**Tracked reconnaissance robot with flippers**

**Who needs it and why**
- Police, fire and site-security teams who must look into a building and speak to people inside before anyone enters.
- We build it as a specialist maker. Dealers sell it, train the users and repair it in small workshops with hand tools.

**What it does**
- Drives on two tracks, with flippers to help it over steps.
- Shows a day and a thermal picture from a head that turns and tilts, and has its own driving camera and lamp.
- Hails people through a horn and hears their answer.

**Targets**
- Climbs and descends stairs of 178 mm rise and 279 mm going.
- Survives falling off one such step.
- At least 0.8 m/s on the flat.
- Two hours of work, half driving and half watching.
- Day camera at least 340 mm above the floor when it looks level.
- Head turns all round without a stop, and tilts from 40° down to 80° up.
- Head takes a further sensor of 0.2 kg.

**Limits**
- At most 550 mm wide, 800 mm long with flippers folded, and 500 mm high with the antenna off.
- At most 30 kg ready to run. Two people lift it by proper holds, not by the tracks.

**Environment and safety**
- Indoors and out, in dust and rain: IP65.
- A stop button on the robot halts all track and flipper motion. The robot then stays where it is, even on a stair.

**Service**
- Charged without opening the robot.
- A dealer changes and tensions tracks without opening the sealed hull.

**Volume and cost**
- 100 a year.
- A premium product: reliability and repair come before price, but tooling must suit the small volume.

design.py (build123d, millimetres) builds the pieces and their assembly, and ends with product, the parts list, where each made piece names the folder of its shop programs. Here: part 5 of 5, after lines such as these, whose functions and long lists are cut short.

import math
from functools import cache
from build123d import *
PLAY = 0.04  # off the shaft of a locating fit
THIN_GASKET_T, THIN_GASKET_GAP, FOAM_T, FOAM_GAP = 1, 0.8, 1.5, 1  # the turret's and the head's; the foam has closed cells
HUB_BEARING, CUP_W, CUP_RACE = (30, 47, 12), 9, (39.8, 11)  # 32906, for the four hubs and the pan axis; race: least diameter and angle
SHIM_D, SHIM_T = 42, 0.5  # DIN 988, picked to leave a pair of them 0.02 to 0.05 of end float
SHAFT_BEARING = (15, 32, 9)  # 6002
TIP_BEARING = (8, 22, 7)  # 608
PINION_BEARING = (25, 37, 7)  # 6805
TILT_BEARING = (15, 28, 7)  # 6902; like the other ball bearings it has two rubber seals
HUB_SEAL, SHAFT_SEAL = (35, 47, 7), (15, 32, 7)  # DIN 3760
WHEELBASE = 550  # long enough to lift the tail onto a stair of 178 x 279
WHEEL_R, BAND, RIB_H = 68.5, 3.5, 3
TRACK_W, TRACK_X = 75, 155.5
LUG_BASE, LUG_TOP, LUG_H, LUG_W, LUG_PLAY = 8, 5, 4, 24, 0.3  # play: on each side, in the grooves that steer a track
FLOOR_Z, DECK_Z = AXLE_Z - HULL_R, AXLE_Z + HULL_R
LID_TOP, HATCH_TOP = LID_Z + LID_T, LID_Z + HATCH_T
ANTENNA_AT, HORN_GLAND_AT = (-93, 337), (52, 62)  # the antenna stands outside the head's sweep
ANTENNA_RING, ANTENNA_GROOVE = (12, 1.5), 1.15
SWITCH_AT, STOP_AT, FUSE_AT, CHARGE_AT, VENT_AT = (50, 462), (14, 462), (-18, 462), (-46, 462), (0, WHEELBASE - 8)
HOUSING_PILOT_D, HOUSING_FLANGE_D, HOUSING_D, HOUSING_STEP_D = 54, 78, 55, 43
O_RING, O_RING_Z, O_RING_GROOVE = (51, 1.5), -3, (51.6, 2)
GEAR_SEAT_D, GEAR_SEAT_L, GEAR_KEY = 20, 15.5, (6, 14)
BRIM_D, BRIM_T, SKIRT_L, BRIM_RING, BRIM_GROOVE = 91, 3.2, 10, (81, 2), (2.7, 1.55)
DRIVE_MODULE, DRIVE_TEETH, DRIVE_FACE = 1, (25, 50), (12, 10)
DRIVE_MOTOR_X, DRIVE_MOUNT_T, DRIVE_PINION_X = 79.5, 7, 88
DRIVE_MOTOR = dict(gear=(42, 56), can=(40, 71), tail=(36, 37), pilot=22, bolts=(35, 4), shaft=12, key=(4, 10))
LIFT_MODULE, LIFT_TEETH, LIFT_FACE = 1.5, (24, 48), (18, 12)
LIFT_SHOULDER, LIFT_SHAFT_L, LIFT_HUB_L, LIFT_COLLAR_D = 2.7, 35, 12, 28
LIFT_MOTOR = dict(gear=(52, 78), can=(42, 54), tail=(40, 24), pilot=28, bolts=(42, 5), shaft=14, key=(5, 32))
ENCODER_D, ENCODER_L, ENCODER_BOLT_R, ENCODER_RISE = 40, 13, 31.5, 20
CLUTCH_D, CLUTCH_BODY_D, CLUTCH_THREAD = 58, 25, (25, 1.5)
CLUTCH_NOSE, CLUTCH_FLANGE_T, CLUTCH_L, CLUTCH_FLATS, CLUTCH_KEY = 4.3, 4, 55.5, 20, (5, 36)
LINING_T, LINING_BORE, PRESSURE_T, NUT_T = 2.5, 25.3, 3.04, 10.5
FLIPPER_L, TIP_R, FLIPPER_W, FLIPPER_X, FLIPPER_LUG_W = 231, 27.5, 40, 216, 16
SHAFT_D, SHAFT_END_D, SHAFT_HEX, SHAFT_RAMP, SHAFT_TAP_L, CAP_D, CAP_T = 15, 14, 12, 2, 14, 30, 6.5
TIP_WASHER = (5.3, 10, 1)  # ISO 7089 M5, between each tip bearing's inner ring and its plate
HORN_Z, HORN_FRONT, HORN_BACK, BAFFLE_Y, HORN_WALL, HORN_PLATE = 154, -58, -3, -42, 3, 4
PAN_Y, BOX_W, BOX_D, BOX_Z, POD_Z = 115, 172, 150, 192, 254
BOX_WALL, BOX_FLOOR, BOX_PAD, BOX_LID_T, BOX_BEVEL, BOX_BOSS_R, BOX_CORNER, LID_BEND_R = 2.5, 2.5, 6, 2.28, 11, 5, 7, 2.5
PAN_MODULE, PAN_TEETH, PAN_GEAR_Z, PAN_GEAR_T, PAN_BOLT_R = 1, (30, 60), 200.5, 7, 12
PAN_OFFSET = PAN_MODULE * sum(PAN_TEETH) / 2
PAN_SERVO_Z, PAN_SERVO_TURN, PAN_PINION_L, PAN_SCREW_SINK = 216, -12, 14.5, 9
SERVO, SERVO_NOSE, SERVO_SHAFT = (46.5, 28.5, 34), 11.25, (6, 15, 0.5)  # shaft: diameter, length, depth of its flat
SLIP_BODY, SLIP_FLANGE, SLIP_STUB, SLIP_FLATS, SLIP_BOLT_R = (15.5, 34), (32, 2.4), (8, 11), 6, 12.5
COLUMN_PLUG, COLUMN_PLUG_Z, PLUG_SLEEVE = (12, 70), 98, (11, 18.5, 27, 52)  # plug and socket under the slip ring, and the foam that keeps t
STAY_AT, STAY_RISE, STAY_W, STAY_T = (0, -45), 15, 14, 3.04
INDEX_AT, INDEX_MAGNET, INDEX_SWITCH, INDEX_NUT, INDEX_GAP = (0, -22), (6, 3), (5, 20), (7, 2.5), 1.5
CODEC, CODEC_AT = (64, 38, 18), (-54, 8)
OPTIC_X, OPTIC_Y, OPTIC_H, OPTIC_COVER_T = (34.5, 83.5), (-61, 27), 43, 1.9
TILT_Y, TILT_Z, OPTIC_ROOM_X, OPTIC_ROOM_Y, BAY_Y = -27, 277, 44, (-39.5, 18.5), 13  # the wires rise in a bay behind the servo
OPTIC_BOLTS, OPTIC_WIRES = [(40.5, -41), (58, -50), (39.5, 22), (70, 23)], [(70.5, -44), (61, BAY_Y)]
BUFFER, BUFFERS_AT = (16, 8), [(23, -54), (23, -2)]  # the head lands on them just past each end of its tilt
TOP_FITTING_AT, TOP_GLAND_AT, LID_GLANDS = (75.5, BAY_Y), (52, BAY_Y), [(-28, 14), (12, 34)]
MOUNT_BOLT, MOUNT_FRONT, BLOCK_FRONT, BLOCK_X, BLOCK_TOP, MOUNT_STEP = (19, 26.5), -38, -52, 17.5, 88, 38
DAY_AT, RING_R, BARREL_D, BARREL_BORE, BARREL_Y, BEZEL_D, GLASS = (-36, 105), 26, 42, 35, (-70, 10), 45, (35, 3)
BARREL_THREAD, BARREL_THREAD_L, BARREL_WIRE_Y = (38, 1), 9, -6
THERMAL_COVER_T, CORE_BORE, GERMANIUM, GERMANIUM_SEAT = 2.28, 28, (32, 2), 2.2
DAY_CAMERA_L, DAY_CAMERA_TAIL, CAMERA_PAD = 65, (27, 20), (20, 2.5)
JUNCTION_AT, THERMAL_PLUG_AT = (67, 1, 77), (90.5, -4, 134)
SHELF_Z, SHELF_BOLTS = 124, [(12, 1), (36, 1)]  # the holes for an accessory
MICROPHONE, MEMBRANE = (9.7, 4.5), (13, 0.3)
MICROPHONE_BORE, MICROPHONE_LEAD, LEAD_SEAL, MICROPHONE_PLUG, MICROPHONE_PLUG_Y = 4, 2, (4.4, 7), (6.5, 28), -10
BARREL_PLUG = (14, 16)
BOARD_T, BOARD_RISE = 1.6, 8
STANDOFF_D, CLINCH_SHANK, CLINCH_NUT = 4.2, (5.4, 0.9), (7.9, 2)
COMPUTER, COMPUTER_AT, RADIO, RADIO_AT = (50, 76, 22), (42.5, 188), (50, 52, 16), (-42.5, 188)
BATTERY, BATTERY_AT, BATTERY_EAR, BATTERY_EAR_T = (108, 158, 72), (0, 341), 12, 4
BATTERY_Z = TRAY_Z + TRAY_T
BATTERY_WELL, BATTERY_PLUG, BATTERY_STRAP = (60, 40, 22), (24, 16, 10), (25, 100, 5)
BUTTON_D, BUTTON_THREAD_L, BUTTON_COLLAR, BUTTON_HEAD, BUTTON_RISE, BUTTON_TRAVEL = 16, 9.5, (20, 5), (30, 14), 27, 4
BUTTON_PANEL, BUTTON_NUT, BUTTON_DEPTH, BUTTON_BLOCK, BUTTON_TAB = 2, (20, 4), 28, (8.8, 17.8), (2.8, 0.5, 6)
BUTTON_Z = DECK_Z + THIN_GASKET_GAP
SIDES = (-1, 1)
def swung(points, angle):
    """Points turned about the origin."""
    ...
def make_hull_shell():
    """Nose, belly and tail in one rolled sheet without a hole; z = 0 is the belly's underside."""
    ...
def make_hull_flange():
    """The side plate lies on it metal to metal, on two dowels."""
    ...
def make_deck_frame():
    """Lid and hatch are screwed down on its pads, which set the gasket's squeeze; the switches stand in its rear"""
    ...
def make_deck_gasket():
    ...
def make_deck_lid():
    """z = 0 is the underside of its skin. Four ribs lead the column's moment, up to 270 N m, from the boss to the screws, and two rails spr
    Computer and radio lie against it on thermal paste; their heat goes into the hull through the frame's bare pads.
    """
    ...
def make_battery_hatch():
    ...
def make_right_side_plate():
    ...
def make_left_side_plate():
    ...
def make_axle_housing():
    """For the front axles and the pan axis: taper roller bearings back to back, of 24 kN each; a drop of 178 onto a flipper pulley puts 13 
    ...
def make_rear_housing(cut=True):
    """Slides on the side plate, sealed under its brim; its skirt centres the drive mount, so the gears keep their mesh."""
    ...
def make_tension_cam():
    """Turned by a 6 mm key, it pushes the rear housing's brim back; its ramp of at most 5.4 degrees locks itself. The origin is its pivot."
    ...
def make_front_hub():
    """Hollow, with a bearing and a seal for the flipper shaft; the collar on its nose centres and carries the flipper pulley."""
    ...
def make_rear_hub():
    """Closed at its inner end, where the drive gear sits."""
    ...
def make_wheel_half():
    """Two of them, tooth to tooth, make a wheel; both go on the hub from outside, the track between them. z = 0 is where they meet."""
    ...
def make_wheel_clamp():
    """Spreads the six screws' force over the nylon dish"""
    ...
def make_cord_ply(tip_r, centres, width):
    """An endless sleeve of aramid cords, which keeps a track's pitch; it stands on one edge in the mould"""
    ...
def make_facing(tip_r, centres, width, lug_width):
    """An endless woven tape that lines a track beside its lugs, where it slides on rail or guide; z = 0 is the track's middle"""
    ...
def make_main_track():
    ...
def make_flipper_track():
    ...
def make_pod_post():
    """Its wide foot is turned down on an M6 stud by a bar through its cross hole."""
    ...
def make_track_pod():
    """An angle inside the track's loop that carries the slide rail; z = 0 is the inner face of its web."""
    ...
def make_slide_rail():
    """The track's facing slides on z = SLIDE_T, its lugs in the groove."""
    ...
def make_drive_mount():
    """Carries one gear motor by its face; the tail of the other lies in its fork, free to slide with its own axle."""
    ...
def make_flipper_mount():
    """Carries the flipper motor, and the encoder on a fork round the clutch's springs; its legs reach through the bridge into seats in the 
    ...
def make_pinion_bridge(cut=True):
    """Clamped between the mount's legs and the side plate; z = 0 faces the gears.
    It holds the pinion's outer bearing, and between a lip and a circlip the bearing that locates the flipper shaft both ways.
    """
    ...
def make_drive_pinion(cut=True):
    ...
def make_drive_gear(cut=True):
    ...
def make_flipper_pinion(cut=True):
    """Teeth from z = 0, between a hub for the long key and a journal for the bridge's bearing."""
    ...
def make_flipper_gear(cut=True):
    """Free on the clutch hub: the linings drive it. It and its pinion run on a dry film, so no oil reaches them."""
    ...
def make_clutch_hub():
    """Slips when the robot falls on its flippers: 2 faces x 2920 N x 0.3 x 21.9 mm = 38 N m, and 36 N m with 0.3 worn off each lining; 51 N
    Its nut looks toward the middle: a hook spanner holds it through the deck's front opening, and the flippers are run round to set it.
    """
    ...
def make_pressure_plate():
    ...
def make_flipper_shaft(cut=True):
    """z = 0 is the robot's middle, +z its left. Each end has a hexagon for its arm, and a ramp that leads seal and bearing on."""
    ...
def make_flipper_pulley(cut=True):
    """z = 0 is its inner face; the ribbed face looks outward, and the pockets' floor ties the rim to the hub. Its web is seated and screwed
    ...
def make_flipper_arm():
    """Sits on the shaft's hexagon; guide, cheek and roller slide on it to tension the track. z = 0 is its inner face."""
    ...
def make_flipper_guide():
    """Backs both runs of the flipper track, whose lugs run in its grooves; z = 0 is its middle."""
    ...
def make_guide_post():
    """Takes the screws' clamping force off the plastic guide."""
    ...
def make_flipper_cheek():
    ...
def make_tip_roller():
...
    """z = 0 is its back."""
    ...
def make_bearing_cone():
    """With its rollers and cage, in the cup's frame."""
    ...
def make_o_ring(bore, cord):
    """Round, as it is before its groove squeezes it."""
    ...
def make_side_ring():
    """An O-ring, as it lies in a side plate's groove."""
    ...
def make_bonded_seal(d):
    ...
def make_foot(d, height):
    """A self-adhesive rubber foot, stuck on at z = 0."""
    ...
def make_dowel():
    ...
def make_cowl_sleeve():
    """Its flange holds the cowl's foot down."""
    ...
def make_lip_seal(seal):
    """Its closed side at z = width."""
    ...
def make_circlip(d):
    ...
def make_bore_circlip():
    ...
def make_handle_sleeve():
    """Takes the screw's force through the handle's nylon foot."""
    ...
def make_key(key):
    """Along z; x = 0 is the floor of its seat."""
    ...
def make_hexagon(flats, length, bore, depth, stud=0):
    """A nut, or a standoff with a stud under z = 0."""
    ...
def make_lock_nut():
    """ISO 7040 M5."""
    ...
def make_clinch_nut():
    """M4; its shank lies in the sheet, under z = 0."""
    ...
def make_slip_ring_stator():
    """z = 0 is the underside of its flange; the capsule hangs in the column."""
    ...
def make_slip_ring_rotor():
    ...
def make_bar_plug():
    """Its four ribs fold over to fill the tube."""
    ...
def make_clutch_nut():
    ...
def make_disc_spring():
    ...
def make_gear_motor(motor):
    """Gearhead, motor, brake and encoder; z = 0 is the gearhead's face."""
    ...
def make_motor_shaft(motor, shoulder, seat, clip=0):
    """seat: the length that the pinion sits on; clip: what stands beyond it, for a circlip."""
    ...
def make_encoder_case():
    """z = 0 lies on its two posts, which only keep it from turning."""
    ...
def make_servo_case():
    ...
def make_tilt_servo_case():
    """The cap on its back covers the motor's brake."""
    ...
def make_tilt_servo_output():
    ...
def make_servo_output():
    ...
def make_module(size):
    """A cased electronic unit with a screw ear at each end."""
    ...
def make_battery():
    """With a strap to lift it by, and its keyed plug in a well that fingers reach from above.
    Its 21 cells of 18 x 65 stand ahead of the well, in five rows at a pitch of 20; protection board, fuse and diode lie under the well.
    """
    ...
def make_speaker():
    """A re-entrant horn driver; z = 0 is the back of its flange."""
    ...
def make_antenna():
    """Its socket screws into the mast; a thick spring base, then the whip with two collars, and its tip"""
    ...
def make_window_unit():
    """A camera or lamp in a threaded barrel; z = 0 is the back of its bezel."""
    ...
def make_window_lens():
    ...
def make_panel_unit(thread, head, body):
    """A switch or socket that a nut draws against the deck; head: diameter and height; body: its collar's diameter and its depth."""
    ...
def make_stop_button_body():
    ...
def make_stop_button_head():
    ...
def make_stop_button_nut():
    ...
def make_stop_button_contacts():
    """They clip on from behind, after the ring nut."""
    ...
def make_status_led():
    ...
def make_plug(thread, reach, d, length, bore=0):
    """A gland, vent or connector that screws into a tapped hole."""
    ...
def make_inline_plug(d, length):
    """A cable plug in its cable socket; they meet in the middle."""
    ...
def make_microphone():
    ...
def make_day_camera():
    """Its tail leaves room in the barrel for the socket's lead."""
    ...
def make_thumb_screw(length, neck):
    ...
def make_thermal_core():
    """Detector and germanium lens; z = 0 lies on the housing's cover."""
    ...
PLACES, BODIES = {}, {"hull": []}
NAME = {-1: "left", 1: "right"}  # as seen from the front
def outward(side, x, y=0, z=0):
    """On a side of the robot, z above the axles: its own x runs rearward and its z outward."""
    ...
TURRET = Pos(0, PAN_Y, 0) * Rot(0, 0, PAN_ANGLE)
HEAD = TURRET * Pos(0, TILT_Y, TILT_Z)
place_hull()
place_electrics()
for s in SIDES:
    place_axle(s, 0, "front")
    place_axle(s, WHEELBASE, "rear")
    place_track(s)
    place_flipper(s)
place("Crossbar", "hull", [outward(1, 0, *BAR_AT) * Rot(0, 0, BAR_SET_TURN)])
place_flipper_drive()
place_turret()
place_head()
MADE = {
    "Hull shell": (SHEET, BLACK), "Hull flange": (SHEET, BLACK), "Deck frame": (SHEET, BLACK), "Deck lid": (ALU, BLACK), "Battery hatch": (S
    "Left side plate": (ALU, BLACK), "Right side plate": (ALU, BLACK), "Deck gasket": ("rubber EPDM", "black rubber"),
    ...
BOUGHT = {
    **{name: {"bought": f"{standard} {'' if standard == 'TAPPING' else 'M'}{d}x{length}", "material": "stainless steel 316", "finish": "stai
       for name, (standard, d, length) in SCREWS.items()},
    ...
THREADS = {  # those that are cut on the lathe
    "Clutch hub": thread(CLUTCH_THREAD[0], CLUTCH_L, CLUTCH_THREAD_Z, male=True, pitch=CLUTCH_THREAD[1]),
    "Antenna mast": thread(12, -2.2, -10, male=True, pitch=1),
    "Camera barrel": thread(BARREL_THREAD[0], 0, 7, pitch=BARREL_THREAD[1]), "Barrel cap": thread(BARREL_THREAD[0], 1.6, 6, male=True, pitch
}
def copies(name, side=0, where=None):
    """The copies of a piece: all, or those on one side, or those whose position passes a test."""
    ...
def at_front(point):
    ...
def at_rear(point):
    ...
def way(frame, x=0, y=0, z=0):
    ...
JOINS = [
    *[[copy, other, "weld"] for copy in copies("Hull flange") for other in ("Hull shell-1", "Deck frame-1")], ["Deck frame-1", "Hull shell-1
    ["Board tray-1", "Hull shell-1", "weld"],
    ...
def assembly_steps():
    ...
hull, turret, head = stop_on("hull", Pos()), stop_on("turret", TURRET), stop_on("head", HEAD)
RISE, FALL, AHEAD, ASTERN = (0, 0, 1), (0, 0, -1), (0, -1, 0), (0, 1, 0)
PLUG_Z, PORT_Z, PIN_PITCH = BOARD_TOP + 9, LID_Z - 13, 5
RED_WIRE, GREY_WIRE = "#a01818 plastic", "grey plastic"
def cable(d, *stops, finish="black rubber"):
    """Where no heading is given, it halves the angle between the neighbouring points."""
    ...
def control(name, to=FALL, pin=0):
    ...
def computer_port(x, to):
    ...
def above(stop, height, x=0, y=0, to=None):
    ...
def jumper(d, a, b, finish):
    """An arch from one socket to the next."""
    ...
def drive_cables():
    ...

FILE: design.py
def supply_cables():
    plus, minus, button, terminal_z = control("battery", pin=1.5), control("battery", pin=-1.5), control("stop"), DECK_Z - 24

    def pack(x, to):
        return hull(x, BATTERY_AT[1] + BATTERY[1] / 2 - BATTERY_WELL[1] + BATTERY_PLUG[1], BATTERY_Z + BATTERY[2] - BATTERY_WELL[2] / 2, to=to)

    return [
        cable(4, pack(8, ASTERN), hull(14, 424, 99), hull(34, 448, 78), hull(SWITCH_AT[0] - 2, SWITCH_AT[1], terminal_z, to=RISE), finish=RED_WIRE),
        cable(4, hull(SWITCH_AT[0] + 2.5, SWITCH_AT[1], terminal_z, to=FALL), hull(66, 452, 72), hull(80, 415, 66), hull(78, 284, 66, to=AHEAD), above(plus, 18, 2, 18, (-0.25, -1, 0)), plus, finish=RED_WIRE),
        cable(4, pack(2, ASTERN), hull(2, 428, 94), hull(22, 436, 62), hull(62, 428, 58), hull(72, 396, 58), hull(70, 284, 58, to=AHEAD), above(minus, 17, 2, 18, (-0.25, -1, 0)), minus, finish="black plastic"),
        jumper(3.5, hull(*CHARGE_AT, terminal_z, to=FALL), hull(FUSE_AT[0] - 2, FUSE_AT[1], terminal_z, to=RISE), "black rubber"),
        cable(3.5, hull(FUSE_AT[0] + 2, FUSE_AT[1], terminal_z, to=FALL), hull(-13, 447, 80, to=AHEAD), hull(-9, 422, 98), pack(-7, AHEAD)),
        cable(3, hull(STOP_AT[0] - BUTTON_BLOCK[0] / 2, STOP_AT[1], BUTTON_Z - BUTTON_DEPTH, to=FALL), hull(-12, 458, 66), hull(-60, 442, 62), hull(-80, 410, 60), hull(-80, 292, 60, to=AHEAD), hull(-46, 250, 62),
              above(button, 15, -10, 16), button),
    ]


def deck_cables():
    (computer_x, computer_y), (radio_x, radio_y), feed = COMPUTER_AT, RADIO_AT, control("computer", RISE)
    computer_side = computer_x - COMPUTER[0] / 2
    wire_x, wire_y, wire_z = HORN_WIRE
    inward = (-math.sin(math.radians(60)), 0, -0.5)
    return [
        cable(3.5, feed, hull(0, 218, PORT_Z - 15, to=RISE), hull(computer_side, 216, PORT_Z, to=(1, 0, 0))),
        cable(3.5, hull(computer_side, computer_y - 16, PORT_Z, to=(-1, 0, 0)), hull(radio_x + RADIO[0] / 2, radio_y - 16, PORT_Z, to=(-1, 0, 0)), finish=GREY_WIRE),
        cable(3, hull(radio_x - 14, radio_y + RADIO[1] / 2, PORT_Z, to=ASTERN), hull(-76, 240, PORT_Z), hull(ANTENNA_AT[0], 270, 102), hull(ANTENNA_AT[0], 315, 88, to=ASTERN),
              hull(*ANTENNA_AT, DECK_Z - 11, to=RISE), hull(*ANTENNA_AT, POD_Z - 9, to=RISE)),
        cable(2.5, computer_port(4, AHEAD), hull(47, 112, 110), hull(50, 88, 109), hull(52, 71, 105.5, to=AHEAD), hull(*HORN_GLAND_AT, LID_TOP - 8, to=RISE), hull(*HORN_GLAND_AT, LID_TOP + 9, to=RISE),
              hull(64, 42, 150), hull(*COWL_WIRE[:2], 167, to=RISE), hull(*COWL_WIRE, to=RISE), hull(79, 7, 191), hull(79, -11, 192),
              hull(wire_x + 8.7, wire_y, HORN_Z + wire_z + 5, to=inward), hull(wire_x - 3.5, wire_y, HORN_Z + wire_z - 2, to=inward), hull(28, -20, HORN_Z + 15.5, to=(-1, 0, -0.3))),
    ]


def turret_cables():
    """Two cables end in the column's plug and two on the slip ring's rotor; three loops, which lie behind the pods, let the head tilt."""
    top, barrel_z, feed = BOX_Z + BOX_PAD + CODEC[2], DAY_AT[1] - BARREL_D / 2, control("turret", RISE)
    (left, right), (lens_x, lens_y), (bay_x, bay_y) = LID_GLANDS, *OPTIC_WIRES
    servo_back, gear_top = TILT_Y + SERVO[0] - SERVO_NOSE, PAN_GEAR_Z + PAN_GEAR_T

    def codec(x, y, to=RISE):
        return turret(CODEC_AT[0] + x, CODEC_AT[1] + y, top, to=to)

    def codec_side(y):
        return turret(CODEC_AT[0] + CODEC[1] / 2, y, top - 4, to=(1, 0, 0))

    def column(x, z=COLUMN_PLUG_Z):
        return hull(x, PAN_Y, z, to=RISE)

    def microphone(y):
        return head(MICROPHONE_AT[0], y, MICROPHONE_AT[1], to=AHEAD)

    def barrel(z):
        return head(DAY_AT[0], BARREL_WIRE_Y, z, to=FALL)

    def from_rotor(y):
        return turret(0, y, gear_top + SLIP_STUB[1], to=RISE), turret(-20, y, 238, to=(-1, 0, 0)), codec(12, y - CODEC_AT[1], FALL)

    def through_lid(x, y, to=RISE):
        return [turret(x, y, POD_Z + z, to=to) for z in (-8, 9)[::to[2]]]

    def window(side):
        return *through_lid(side * lens_x, lens_y), turret(side * lens_x, lens_y, POD_Z + 17, to=RISE), turret(side * lens_x, OPTIC_Y[0] + 12, POD_Z + 22, to=AHEAD)

    def to_bay(y, dx, dy):
        """From the codec, behind the pan servo and up into the lamp pod."""
        return codec_side(y), turret(34, y - 2, 221), *through_lid(bay_x + dx, bay_y + dy)

    def tilt_servo(side):
        return turret(side * bay_x, servo_back + 1.4, TILT_Z, to=(0, -0.2, 1))

    (servo_x, servo_y), inward = swung([(PAN_OFFSET + 5, SERVO[1] / 2), (0, -1)], PAN_SERVO_TURN)
    return [
        cable(4.5, computer_port(-6, AHEAD), hull(33, 128, 96, to=(-0.2, -0.4, -1)), hull(17, 120, 81, to=(-1, -0.35, 0)), column(2.3), finish=GREY_WIRE),
        cable(4.5, feed, hull(14, 198, 84, to=(-0.2, -1, 0)), hull(-2.3, 132, 81, to=AHEAD), column(-2.3)),
        cable(6, column(0, COLUMN_PLUG_Z + COLUMN_PLUG[1]), column(0, gear_top - SLIP_BODY[1])),
        cable(3.5, *from_rotor(2), finish=GREY_WIRE),
        cable(3.5, *from_rotor(-2)),
        cable(2, turret(*INDEX_AT, gear_top + INDEX_GAP + INDEX_SWITCH[1], to=RISE), turret(-18, -18, 243, to=(-1, 0.2, 0)), codec(12, -21, FALL)),
        cable(3, codec_side(35), turret(24, 34, 217, to=(1, 0, 0)), turret(servo_x, servo_y, PAN_SERVO_Z + 4, to=(*inward, 0))),
        cable(3, codec(-12, 14), *through_lid(-bay_x, bay_y - 1.4), tilt_servo(-1)),
        cable(3, *to_bay(18, 0, -1.4), tilt_servo(1)),
        cable(1.6, codec(-12, -29), turret(-68, -33, 232), *window(-1)),
        cable(1.6, codec(12, -29), turret(-20, -44, 232), turret(50, -46, 232), *window(1)),
        cable(1.6, *to_bay(27, 0.3, 2), turret(bay_x + 0.3, bay_y + 2, POD_Z + 16, to=RISE), turret(68, bay_y + 1.5, POD_Z + 22, to=(1, 0, 0)), turret(74, bay_y + 1, POD_Z + 16.5, to=FALL),
              turret(OPTIC_X[1] - 4, LED_AT[0], POD_Z + LED_AT[1], to=(1, 0, 0))),
        cable(1.6, *to_bay(24, 2, 0.5), turret(*TOP_FITTING_AT, POD_Z + OPTIC_H - 4, to=RISE)),
        cable(MICROPHONE_LEAD, *to_bay(21.5, -1.7, 0.9), turret(*TOP_GLAND_AT, POD_Z + 36, to=RISE), turret(*TOP_GLAND_AT, POD_Z + OPTIC_H + 8, to=RISE),
              turret(47, 28, 319, to=(-0.4, 1, 0)), turret(32, 52, 300), turret(10, 36, 318), head(1, 20, 50, to=(0, -0.5, -1)), head(*MICROPHONE_OUTLET, to=FALL)),
        cable(MICROPHONE_LEAD, microphone(MICROPHONE_PLUG_Y), microphone(MOUNT_FRONT + MICROPHONE[1])),
        cable(3, barrel(DAY_AT[1] - DAY_CAMERA_TAIL[0] / 2), barrel(DAY_AT[1] - BARREL_BORE / 2)),
        cable(3.5, head(DAY_AT[0] - BARREL_PLUG[0] / 2, BARREL_WIRE_Y, barrel_z - BARREL_PLUG[1] + 4, to=(-1, 0, -0.6)), head(-51, 2, 58), turret(-47, 26, 321),
              turret(-34, 52, 298, to=(0.3, 0, -1)), turret(-28, 32, 281, to=(0, -1, -0.15)), *through_lid(*left, FALL), codec(10, 14, FALL)),
        cable(3, head(THERMAL_PLUG_AT[0] + 23, THERMAL_PLUG_AT[1], THERMAL_PLUG_AT[2] - 3, to=(0.5, 0, -1)), head(119, -2, 110), head(111, 0, 88), head(JUNCTION_AT[0] + 27, *JUNCTION_AT[1:], to=(-1, 0, -0.3))),
        cable(3.5, head(JUNCTION_AT[0] + 20, JUNCTION_AT[1], JUNCTION_AT[2] - 6, to=(-0.4, 0, -1)), head(68, 22, 50), turret(44, 42, 313), turret(24, 70, 298, to=(-0.5, 0.2, -1)), turret(15, 52, 281, to=(-0.25, -1, -0.2)),
              *through_lid(*right, FALL), turret(-14, 40, 229, to=(-1, 0, 0)), codec(12, 29, (-0.6, 0, -1))),
    ]


CABLES = [*supply_cables(), *drive_cables(), *deck_cables(), *turret_cables()]


def placed(name, piece):
    return [at * piece for at in PLACES[name]]


if __name__ == "__main__":
    assembly = Compound(children=[
        PLACES["Hull shell"][0] * make_hull_shell(),  # Hull shell-1
        PLACES["Deck frame"][0] * make_deck_frame(),  # Deck frame-1
        *placed("Board standoff", make_tube(3, STANDOFF_D, 0, BOARD_RISE)),  # Board standoff
        *placed("Battery nut", make_clinch_nut()),  # Battery nut
        *placed("Hull flange", make_hull_flange()),  # Hull flange
        *placed("Flange dowel", make_dowel()),  # Flange dowel
        *placed("Side ring", make_side_ring()),  # Side ring
        PLACES["Left side plate"][0] * make_left_side_plate(),  # Left side plate-1
        *placed("Flange screw", screw("Flange screw")),  # Flange screw
        *placed("Nose screw", screw("Nose screw")),  # Nose screw
        *placed("Nose nut", make_hexagon(7, 3.2, 4, 3.2)),  # Nose nut
        PLACES["Right side plate"][0] * make_right_side_plate(),  # Right side plate-1
        PLACES["Deck gasket"][0] * make_deck_gasket(),  # Deck gasket-1
        PLACES["Deck lid"][0] * make_deck_lid(),  # Deck lid-1
        PLACES["Battery hatch"][0] * make_battery_hatch(),  # Battery hatch-1
        *placed("Hatch seal", make_bonded_seal(4)),  # Hatch seal
        *placed("Lid screw", screw("Lid screw")),  # Lid screw
        PLACES["Deck cowl"][0] * make_deck_cowl(),  # Deck cowl-1
        *placed("Cowl sleeve", make_cowl_sleeve()),  # Cowl sleeve
        *placed("Cowl screw", screw("Cowl screw")),  # Cowl screw
        PLACES["Horn frame"][0] * make_horn_frame(),  # Horn frame-1
        *placed("Horn screw", screw("Horn screw")),  # Horn screw
        PLACES["Speaker"][0] * make_speaker(),  # Speaker-1
        *placed("Speaker screw", screw("Speaker screw")),  # Speaker screw
        PLACES["Antenna mast"][0] * make_antenna_mast(),  # Antenna mast-1
        PLACES["Antenna ring"][0] * make_o_ring(*ANTENNA_RING),  # Antenna ring-1
        PLACES["Antenna"][0] * make_antenna(),  # Antenna-1
        *placed("Driver board", make_driver_board()),  # Driver board
        PLACES["Control board"][0] * make_control_board(),  # Control board-1
        *placed("Board screw", screw("Board screw")),  # Board screw
        PLACES["Board tray"][0] * make_board_tray(),  # Board tray-1
        PLACES["Computer"][0] * make_module(COMPUTER),  # Computer-1
        *placed("Module screw", screw("Module screw")),  # Module screw
        PLACES["Radio"][0] * make_module(RADIO),  # Radio-1
        PLACES["Battery"][0] * make_battery(),  # Battery-1
        *placed("Battery screw", screw("Battery screw")),  # Battery screw
        PLACES["Main switch"][0] * make_panel_unit(12, (20, 14), (18, 24)),  # Main switch-1
        PLACES["Stop button body"][0] * make_stop_button_body(),  # Stop button body-1
        PLACES["Stop button contacts"][0] * make_stop_button_contacts(),  # Stop button contacts-1
        PLACES["Charge socket"][0] * make_panel_unit(12, (14, 10), (17, 24)),  # Charge socket-1
        PLACES["Charge fuse"][0] * make_panel_unit(12, (14, 12), (16, 24)),  # Charge fuse-1
        PLACES["Hull vent"][0] * make_panel_unit(12, (16, 6), (17, 14)),  # Hull vent-1
        *placed("Panel gland", make_plug(8, 8, 11, 9, 4)),  # Panel gland
        *placed("Gland nut", make_hexagon(13, 4, 8, 4)),  # Gland nut
        *placed("Panel nut", make_hexagon(18, 6, 12, 6)),  # Panel nut
        PLACES["Stop button nut"][0] * make_stop_button_nut(),  # Stop button nut-1
        PLACES["Stop button gasket"][0] * make_tube(BUTTON_D, BUTTON_COLLAR[0], 0, THIN_GASKET_T),  # Stop button gasket-1
        PLACES["Stop button head"][0] * make_stop_button_head(),  # Stop button head-1
        *placed("Axle housing", make_axle_housing()),  # Axle housing
        *placed("Housing ring", make_o_ring((O_RING_GROOVE[0] + HOUSING_PILOT_D) / 2 - O_RING[1], O_RING[1])),  # Housing ring
        *placed("Housing screw", screw("Housing screw")),  # Housing screw
        *placed("Taper bearing inner ring", make_bearing_cone()),  # Taper bearing inner ring
        *placed("Taper bearing outer ring", make_bearing_cup()),  # Taper bearing outer ring

        *placed("Bearing shim", make_tube(HUB_BEARING[0] + 0.1, SHIM_D, 0, SHIM_T)),  # Bearing shim
        *placed("Hub seal", make_lip_seal(HUB_SEAL)),  # Hub seal
        *placed("Front hub", make_front_hub()),  # Front hub
        *placed("Hub circlip", make_circlip(HUB_BEARING[0])),  # Hub circlip
        *placed("Wheel half", make_wheel_half()),  # Wheel half
        *placed("Wheel screw", screw("Wheel screw")),  # Wheel screw
        *placed("Wheel clamp", make_wheel_clamp()),  # Wheel clamp
        *placed("Flipper pulley", make_flipper_pulley()),  # Flipper pulley
        *placed("Pulley screw", screw("Pulley screw")),  # Pulley screw
        *placed("Shaft bearing inner ring", make_inner_ring(SHAFT_BEARING)),  # Shaft bearing inner ring
        *placed("Shaft bearing outer ring", make_outer_ring(SHAFT_BEARING)),  # Shaft bearing outer ring
        *placed("Shaft seal", make_lip_seal(SHAFT_SEAL)),  # Shaft seal
        *placed("Rear housing", make_rear_housing()),  # Rear housing
        *placed("Brim ring", make_o_ring(*BRIM_RING)),  # Brim ring
        *placed("Bonded seal", make_bonded_seal(4)),  # Bonded seal
        *placed("Axle screw", screw("Axle screw")),  # Axle screw
        *placed("Tension cam", make_tension_cam()),  # Tension cam
        *placed("Cam screw", screw("Cam screw")),  # Cam screw
        *placed("Cam nut", make_lock_nut()),  # Cam nut
        *placed("Rear hub", make_rear_hub()),  # Rear hub
        *placed("Drive gear key", make_key(GEAR_KEY)),  # Drive gear key
        *placed("Drive gear", make_drive_gear()),  # Drive gear
        *placed("Drive gear circlip", make_circlip(GEAR_SEAT_D)),  # Drive gear circlip
        *placed("Drive mount", make_drive_mount()),  # Drive mount
        *placed("Drive motor", make_gear_motor(DRIVE_MOTOR)),  # Drive motor
        *placed("Drive motor screw", screw("Drive motor screw")),  # Drive motor screw
        *placed("Drive motor shaft", make_motor_shaft(DRIVE_MOTOR, DRIVE_PINION_X - DRIVE_MOTOR_X, DRIVE_FACE[0], 3)),  # Drive motor shaft
        *placed("Drive pinion key", make_key(DRIVE_MOTOR["key"])),  # Drive pinion key
        *placed("Drive pinion", make_drive_pinion()),  # Drive pinion
        *placed("Drive pinion circlip", make_circlip(DRIVE_MOTOR["shaft"])),  # Drive pinion circlip
        *placed("Main track", make_main_track()),  # Main track
        *placed("Main cord ply", make_cord_ply(WHEEL_R, WHEELBASE, TRACK_W)),  # Main cord ply
        *placed("Main facing", make_facing(WHEEL_R, WHEELBASE, TRACK_W, LUG_W)),  # Main facing
        *placed("Pod stud", screw("Pod stud")),  # Pod stud
        *placed("Pod post", make_pod_post()),  # Pod post
        *placed("Track pod", make_track_pod()),  # Track pod
        *placed("Pod screw", screw("Pod screw")),  # Pod screw
        *placed("Slide rail", make_slide_rail()),  # Slide rail
        *placed("Slide screw", screw("Slide screw")),  # Slide screw
        *placed("Slide nut", make_lock_nut()),  # Slide nut
        PLACES["Left rail"][0] * make_left_rail(),  # Left rail-1
        *placed("Rail screw", screw("Rail screw")),  # Rail screw
        *placed("Knee screw", screw("Knee screw")),  # Knee screw
        *placed("Knee nut", make_lock_nut()),  # Knee nut
        *placed("Bar set screw", make_pointed_screw()),  # Bar set screw
        *placed("Bar plug", make_bar_plug()),  # Bar plug
        *placed("Lifting handle", make_lifting_handle()),  # Lifting handle
        *placed("Handle sleeve", make_handle_sleeve()),  # Handle sleeve
        *placed("Handle screw", screw("Handle screw")),  # Handle screw
        *placed("Flipper arm", make_flipper_arm()),  # Flipper arm
        *placed("Arm cap", make_arm_cap()),  # Arm cap
        *placed("Arm screw", screw("Arm screw")),  # Arm screw
        *placed("Flipper guide", make_flipper_guide()),  # Flipper guide
        *placed("Flipper cheek", make_flipper_cheek()),  # Flipper cheek
        *placed("Guide post", make_guide_post()),  # Guide post
        *placed("Guide screw", screw("Guide screw")),  # Guide screw
        *placed("Cheek screw", screw("Cheek screw")),  # Cheek screw
        *placed("Jack screw", screw("Jack screw")),  # Jack screw
        *placed("Tip axle", make_tip_axle()),  # Tip axle
        *placed("Tip washer", make_tube(*TIP_WASHER[:2], 0, TIP_WASHER[2])),  # Tip washer
        *placed("Tip screw", screw("Tip screw")),  # Tip screw
        *placed("Tip roller", make_tip_roller()),  # Tip roller
        *placed("Tip bearing inner ring", make_inner_ring(TIP_BEARING)),  # Tip bearing inner ring
        *placed("Tip bearing outer ring", make_outer_ring(TIP_BEARING)),  # Tip bearing outer ring
        *placed("Flipper track", make_flipper_track()),  # Flipper track
        *placed("Flipper cord ply", make_cord_ply(TIP_R, FLIPPER_L, FLIPPER_W)),  # Flipper cord ply
        *placed("Flipper facing", make_facing(TIP_R, FLIPPER_L, FLIPPER_W, FLIPPER_LUG_W)),  # Flipper facing
        PLACES["Right rail"][0] * make_right_rail(),  # Right rail-1
        PLACES["Crossbar"][0] * make_crossbar(),  # Crossbar-1
        PLACES["Flipper mount"][0] * make_flipper_mount(),  # Flipper mount-1
        *placed("Flipper mount screw", screw("Flipper mount screw")),  # Flipper mount screw
        PLACES["Flipper motor"][0] * make_gear_motor(LIFT_MOTOR),  # Flipper motor-1
        *placed("Flipper motor screw", screw("Flipper motor screw")),  # Flipper motor screw
        PLACES["Flipper motor shaft"][0] * make_motor_shaft(LIFT_MOTOR, LIFT_SHOULDER, LIFT_SHAFT_L),  # Flipper motor shaft-1
        PLACES["Flipper pinion key"][0] * make_key(LIFT_MOTOR["key"]),  # Flipper pinion key-1
        PLACES["Flipper pinion"][0] * make_flipper_pinion(),  # Flipper pinion-1
        PLACES["Pinion bridge"][0] * make_pinion_bridge(),  # Pinion bridge-1
        PLACES["Pinion bearing inner ring"][0] * make_inner_ring(PINION_BEARING),  # Pinion bearing inner ring-1
        PLACES["Pinion bearing outer ring"][0] * make_outer_ring(PINION_BEARING),  # Pinion bearing outer ring-1
        PLACES["Encoder case"][0] * make_encoder_case(),  # Encoder case-1
        *placed("Encoder post", make_hexagon(5.5, ENCODER_RISE, 3, 7, 5)),  # Encoder post
        *placed("Encoder screw", screw("Encoder screw")),  # Encoder screw
        PLACES["Encoder sleeve"][0] * make_tube(SHAFT_D + 0.03, 20, 2.6, ENCODER_L + 3),  # Encoder sleeve-1
        PLACES["Flipper shaft"][0] * make_flipper_shaft(),  # Flipper shaft-1
        *placed("Shaft circlip", make_circlip(SHAFT_D)),  # Shaft circlip
        PLACES["Bore circlip"][0] * make_bore_circlip(),  # Bore circlip-1
        *placed("Clutch key", make_key(CLUTCH_KEY)),  # Clutch key
        PLACES["Clutch hub"][0] * make_clutch_hub(),  # Clutch hub-1
        *placed("Clutch lining", make_tube(LINING_BORE, CLUTCH_D, 0, LINING_T)),  # Clutch lining
        PLACES["Flipper gear"][0] * make_flipper_gear(),  # Flipper gear-1
        PLACES["Pressure plate"][0] * make_pressure_plate(),  # Pressure plate-1
        *placed("Disc spring", make_disc_spring()),  # Disc spring
        PLACES["Clutch nut"][0] * make_clutch_nut(),  # Clutch nut-1
        PLACES["Pan column"][0] * make_pan_column(),  # Pan column-1
        *placed("Column screw", screw("Column screw")),  # Column screw
        PLACES["Pan gear"][0] * make_pan_gear(),  # Pan gear-1
        *placed("Pan gear screw", screw("Pan gear screw")),  # Pan gear screw
        PLACES["Index magnet"][0] * make_tube(0, INDEX_MAGNET[0], 0, INDEX_MAGNET[1]),  # Index magnet-1
        PLACES["Slip ring stator"][0] * make_slip_ring_stator(),  # Slip ring stator-1
        PLACES["Slip ring rotor"][0] * make_slip_ring_rotor(),  # Slip ring rotor-1
        *placed("Slip ring screw", screw("Slip ring screw")),  # Slip ring screw
        PLACES["Turret box"][0] * make_turret_box(),  # Turret box-1
        PLACES["Stay post"][0] * make_hexagon(5.5, STAY_RISE, 3, 7, 5),  # Stay post-1
        PLACES["Rotor stay"][0] * make_rotor_stay(),  # Rotor stay-1
        PLACES["Stay screw"][0] * screw("Stay screw"),  # Stay screw-1
        PLACES["Index switch"][0] * make_tube(0, INDEX_SWITCH[0], 0, INDEX_SWITCH[1]),  # Index switch-1
        PLACES["Index nut"][0] * make_hexagon(*INDEX_NUT, INDEX_SWITCH[0], INDEX_NUT[1]),  # Index nut-1
        PLACES["Nameplate"][0] * make_nameplate(),  # Nameplate-1
        PLACES["Servo case"][0] * make_servo_case(),  # Servo case-1
        PLACES["Servo output"][0] * make_servo_output(),  # Servo output-1
        *placed("Servo dowel", make_dowel()),  # Servo dowel
        *placed("Servo screw seal", make_bonded_seal(3)),  # Servo screw seal
        PLACES["Pan pinion"][0] * make_pan_pinion(),  # Pan pinion-1
        PLACES["Pinion set screw"][0] * screw("Pinion set screw"),  # Pinion set screw-1
        *placed("Pan servo screw", screw("Pan servo screw")),  # Pan servo screw
        PLACES["Video codec"][0] * make_module(CODEC),  # Video codec-1
        PLACES["Turret gasket"][0] * make_turret_gasket(),  # Turret gasket-1
        PLACES["Turret lid"][0] * make_turret_lid(),  # Turret lid-1
        *placed("Turret screw", screw("Turret screw")),  # Turret screw
        *placed("Lid bush", make_round((6, -3), (8, -3, 0.4), (8, 0), (10, 0), (10, 1), (6, 1, 0.5))),  # Lid bush
        PLACES["Camera pod"][0] * make_camera_pod(),  # Camera pod-1
        PLACES["Lamp pod"][0] * make_lamp_pod(),  # Lamp pod-1
        *placed("Optic screw", screw("Optic screw")),  # Optic screw
        *placed("Tilt servo case", make_tilt_servo_case()),  # Tilt servo case
        *placed("Tilt servo output", make_tilt_servo_output()),  # Tilt servo output
        *placed("Tilt buffer", make_foot(*BUFFER)),  # Tilt buffer
        *placed("Pod gasket", make_pod_gasket()),  # Pod gasket
        PLACES["Camera pod cover"][0] * make_camera_pod_cover(),  # Camera pod cover-1
        *placed("Cover screw", screw("Cover screw")),  # Cover screw
        PLACES["Driving camera"][0] * make_window_unit(),  # Driving camera-1
        PLACES["Driving camera lens"][0] * make_window_lens(),  # Driving camera lens-1
        *placed("Tilt bearing inner ring", make_inner_ring(TILT_BEARING)),  # Tilt bearing inner ring
        *placed("Tilt bearing outer ring", make_outer_ring(TILT_BEARING)),  # Tilt bearing outer ring
        PLACES["Lamp pod cover"][0] * make_lamp_pod_cover(),  # Lamp pod cover-1
        PLACES["Lamp"][0] * make_window_unit(),  # Lamp-1
        PLACES["Lamp lens"][0] * make_window_lens(),  # Lamp lens-1
        PLACES["Status LED"][0] * make_status_led(),  # Status LED-1
        PLACES["Pod vent"][0] * make_plug(8, 4, 15, 9),  # Pod vent-1
        PLACES["Beacon"][0] * make_plug(5, 4, 7, 9),  # Beacon-1
        *placed("Cable gland", make_plug(8, 3.4, 10, 7, 4)),  # Cable gland
        PLACES["Tilt shaft"][0] * make_tilt_shaft(),  # Tilt shaft-1
        *placed("Tilt set screw", screw("Tilt set screw")),  # Tilt set screw
        PLACES["Head bracket"][0] * make_head_bracket(),  # Head bracket-1
        PLACES["Camera mount"][0] * make_camera_mount(),  # Camera mount-1
        PLACES["Side bracket"][0] * make_side_bracket(),  # Side bracket-1
        PLACES["Thermal housing"][0] * make_thermal_housing(),  # Thermal housing-1
        *placed("Tilt screw", screw("Tilt screw")),  # Tilt screw
        *placed("Mount screw", screw("Mount screw")),  # Mount screw
        PLACES["Microphone"][0] * make_microphone(),  # Microphone-1
        PLACES["Microphone membrane"][0] * make_tube(0, MEMBRANE[0], 0, MEMBRANE[1]),  # Microphone membrane-1
        PLACES["Lead seal"][0] * make_tube(MICROPHONE_LEAD, LEAD_SEAL[0], 0, LEAD_SEAL[1]),  # Lead seal-1
        PLACES["Microphone plug"][0] * make_inline_plug(*MICROPHONE_PLUG),  # Microphone plug-1
        PLACES["Column plug"][0] * make_inline_plug(*COLUMN_PLUG),  # Column plug-1
        PLACES["Plug sleeve"][0] * make_tube(*PLUG_SLEEVE),  # Plug sleeve-1
        PLACES["Barrel plug"][0] * make_plug(8, 3.4, *BARREL_PLUG),  # Barrel plug-1
        *placed("Bracket screw", screw("Bracket screw")),  # Bracket screw
        *placed("Keel screw", screw("Keel screw")),  # Keel screw
        *placed("Accessory screw", screw("Accessory screw")),  # Accessory screw
        PLACES["Camera barrel"][0] * make_camera_barrel(),  # Camera barrel-1
        PLACES["Barrel cap"][0] * make_barrel_cap(),  # Barrel cap-1
        PLACES["Camera pad"][0] * make_foot(*CAMERA_PAD),  # Camera pad-1
        PLACES["Day camera"][0] * make_day_camera(),  # Day camera-1
        PLACES["Window glass"][0] * make_tube(0, GLASS[0], 0, GLASS[1]),  # Window glass-1
        PLACES["Thumb screw"][0] * make_thumb_screw(RING_R - (BARREL_D - PLAY) / 2, 5),  # Thumb screw-1
        PLACES["Thermal cover"][0] * make_thermal_cover(),  # Thermal cover-1
        PLACES["Thermal gasket"][0] * make_thermal_gasket(),  # Thermal gasket-1
        PLACES["Thermal window"][0] * make_tube(0, GERMANIUM[0], 0, GERMANIUM[1]),  # Thermal window-1
        PLACES["Thermal core"][0] * make_thermal_core(),  # Thermal core-1
        *placed("Core screw seal", make_bonded_seal(3)),  # Core screw seal
        *placed("Core screw", screw("Core screw")),  # Core screw
        PLACES["Lens cap"][0] * make_lens_cap(),  # Lens cap-1
        PLACES["Junction plug"][0] * make_plug(8, 6, 12, 27),  # Junction plug-1
        PLACES["Camera plug"][0] * make_plug(8, 6, 16, 24),  # Camera plug-1
    ])

    def hinge(name, parent, frame, axis=(1, 0, 0), **more):
        return {"name": name, "type": "hinge", "on": parent, "moves": more.pop("moves", name), "at": list(frame.position), "axis": list(axis), **more}

    product = {
        "name": "Tracked reconnaissance robot with flippers",
        "yearly": 100,
        "pieces": {**{name: {"folder": name.lower().replace(" ", "_"), "material": material, "finish": finish, **({"threads": THREADS[name]} if name in THREADS else {})}
                      for name, (material, finish) in MADE.items()}, **BOUGHT},
        "bodies": BODIES,
        "joins": JOINS,
        "joints": [
            *[hinge(f"{NAME[s]} track", "hull", outward(s, TRACK_X, WHEELBASE), moves=f"{NAME[s]} rear wheel") for s in SIDES],
            *[hinge(f"{NAME[s]} front wheel", "hull", outward(s, TRACK_X)) for s in SIDES],
            *[hinge(f"{NAME[s]} pinion", "hull", at) for s, at in zip(SIDES, PLACES["Drive pinion"])],
            hinge("flippers", "hull", outward(1, 0), (-1, 0, 0)),
            hinge("flipper pinion", "hull", PLACES["Flipper pinion"][0], (-1, 0, 0)),
            *[hinge(f"{NAME[s]} roller", "flippers", at) for s, at in zip(SIDES, PLACES["Tip roller"])],
            hinge("pan", "hull", TURRET * Pos(0, 0, BOX_Z), (0, 0, 1), moves="turret"),
            hinge("pan pinion", "turret", PLACES["Pan pinion"][0], (0, 0, 1)),
            hinge("tilt", "turret", HEAD, way(HEAD, x=-1), moves="head", range=[-45, 90]),
            {"name": "lens cap", "type": "slide", "on": "head", "moves": "lens cap", "at": list(PLACES["Lens cap"][0].position), "axis": way(HEAD, y=-1), "range": [0, 20],
             "loose": True, "holds_by": ["Lens cap-1", "Thermal housing-1"]},
            # The button's spring and latch are inside it
            {"name": "stop button", "type": "slide", "on": "hull", "moves": "stop button", "at": [*STOP_AT, BUTTON_Z + BUTTON_RISE], "axis": [0, 0, -1], "range": [0, BUTTON_TRAVEL],
             "holds_by": ["Stop button head-1", "Stop button body-1"]},
        ],
        "stops": [],
        "couples": [
            *[{"follows": f"{NAME[s]} pinion", "drive": f"{NAME[s]} track", "ratio": -DRIVE_TEETH[1] / DRIVE_TEETH[0], "between": [f"Drive pinion-{k}", f"Drive gear-{k}"]}
              for k, s in enumerate(SIDES, 1)],
            *[{"follows": f"{NAME[s]} front wheel", "drive": f"{NAME[s]} track", "belt": f"Main track-{k}", "between": list(halves)}
              for k, s in enumerate(SIDES, 1) for halves in zip(copies("Wheel half", s, at_front), copies("Wheel half", s, at_rear))],
            *[{"follows": f"{NAME[s]} roller", "drive": f"{NAME[s]} front wheel", "belt": f"Flipper track-{k}", "between": [f"Tip roller-{k}", f"Flipper pulley-{k}"]}
              for k, s in enumerate(SIDES, 1)],
            {"follows": "flipper pinion", "drive": "flippers", "ratio": -LIFT_TEETH[1] / LIFT_TEETH[0], "between": ["Flipper pinion-1", "Flipper gear-1"]},
            {"follows": "pan pinion", "drive": "pan", "ratio": PAN_TEETH[1] / PAN_TEETH[0], "between": ["Pan pinion-1", "Pan gear-1"], "planet": True},
        ],
        "drives": [
            *[{"joint": f"{NAME[s]} track", "by": [f"Drive motor-{k}", f"Drive motor shaft-{k}"], "rated": 7.2, "peak": 12, "speed": 800, "brake": True} for k, s in enumerate(SIDES, 1)],
            {"joint": "flippers", "by": ["Flipper motor-1", "Flipper motor shaft-1"], "rated": 36, "peak": 51, "speed": 57, "brake": True},  # what the clutch passes
            {"joint": "pan", "by": ["Servo case-1", "Servo output-1"], "rated": 2.6, "peak": 7.5, "speed": 90},
            {"joint": "tilt", "by": ["Tilt servo case-1", "Tilt servo output-1"], "rated": 2.8, "peak": 8.2, "speed": 60, "brake": True},
        ],
        "tools": [{"on": "Side bracket-1", "at": list((HEAD * Pos(24, 0, SHELF_Z)).position), "payload_kg": 0.2}],
        # The wheels roll on the inside of the main tracks, which lie between them and the floor
        "rolls": {"along": [0, -1, 0], "wheels": [[f"{NAME[s]} {joint}", *copies("Wheel half", s, end)] for s in SIDES for joint, end in (("track", at_rear), ("front wheel", at_front))]},
        "cables": CABLES,
        "order": assembly_steps(),
        "show": [
            {"move": {"roll": 300, "flippers": -25}, "seconds": 1.5},
            {"move": {"pan": -70, "tilt": 30, "flippers": 60}, "seconds": 1.5},
            {"move": {"pan": 85, "tilt": -30, "flippers": 149}, "seconds": 2},
            {"move": {"pan": 0, "tilt": 45, "flippers": 0, "roll": 0}, "seconds": 1.5},
            {"move": {"tilt": 0}, "seconds": 0.8},
        ],
        "spec": {"grams": 23000, "size": [483, None, None], "volts": 25.2, "ip": 65},
    }
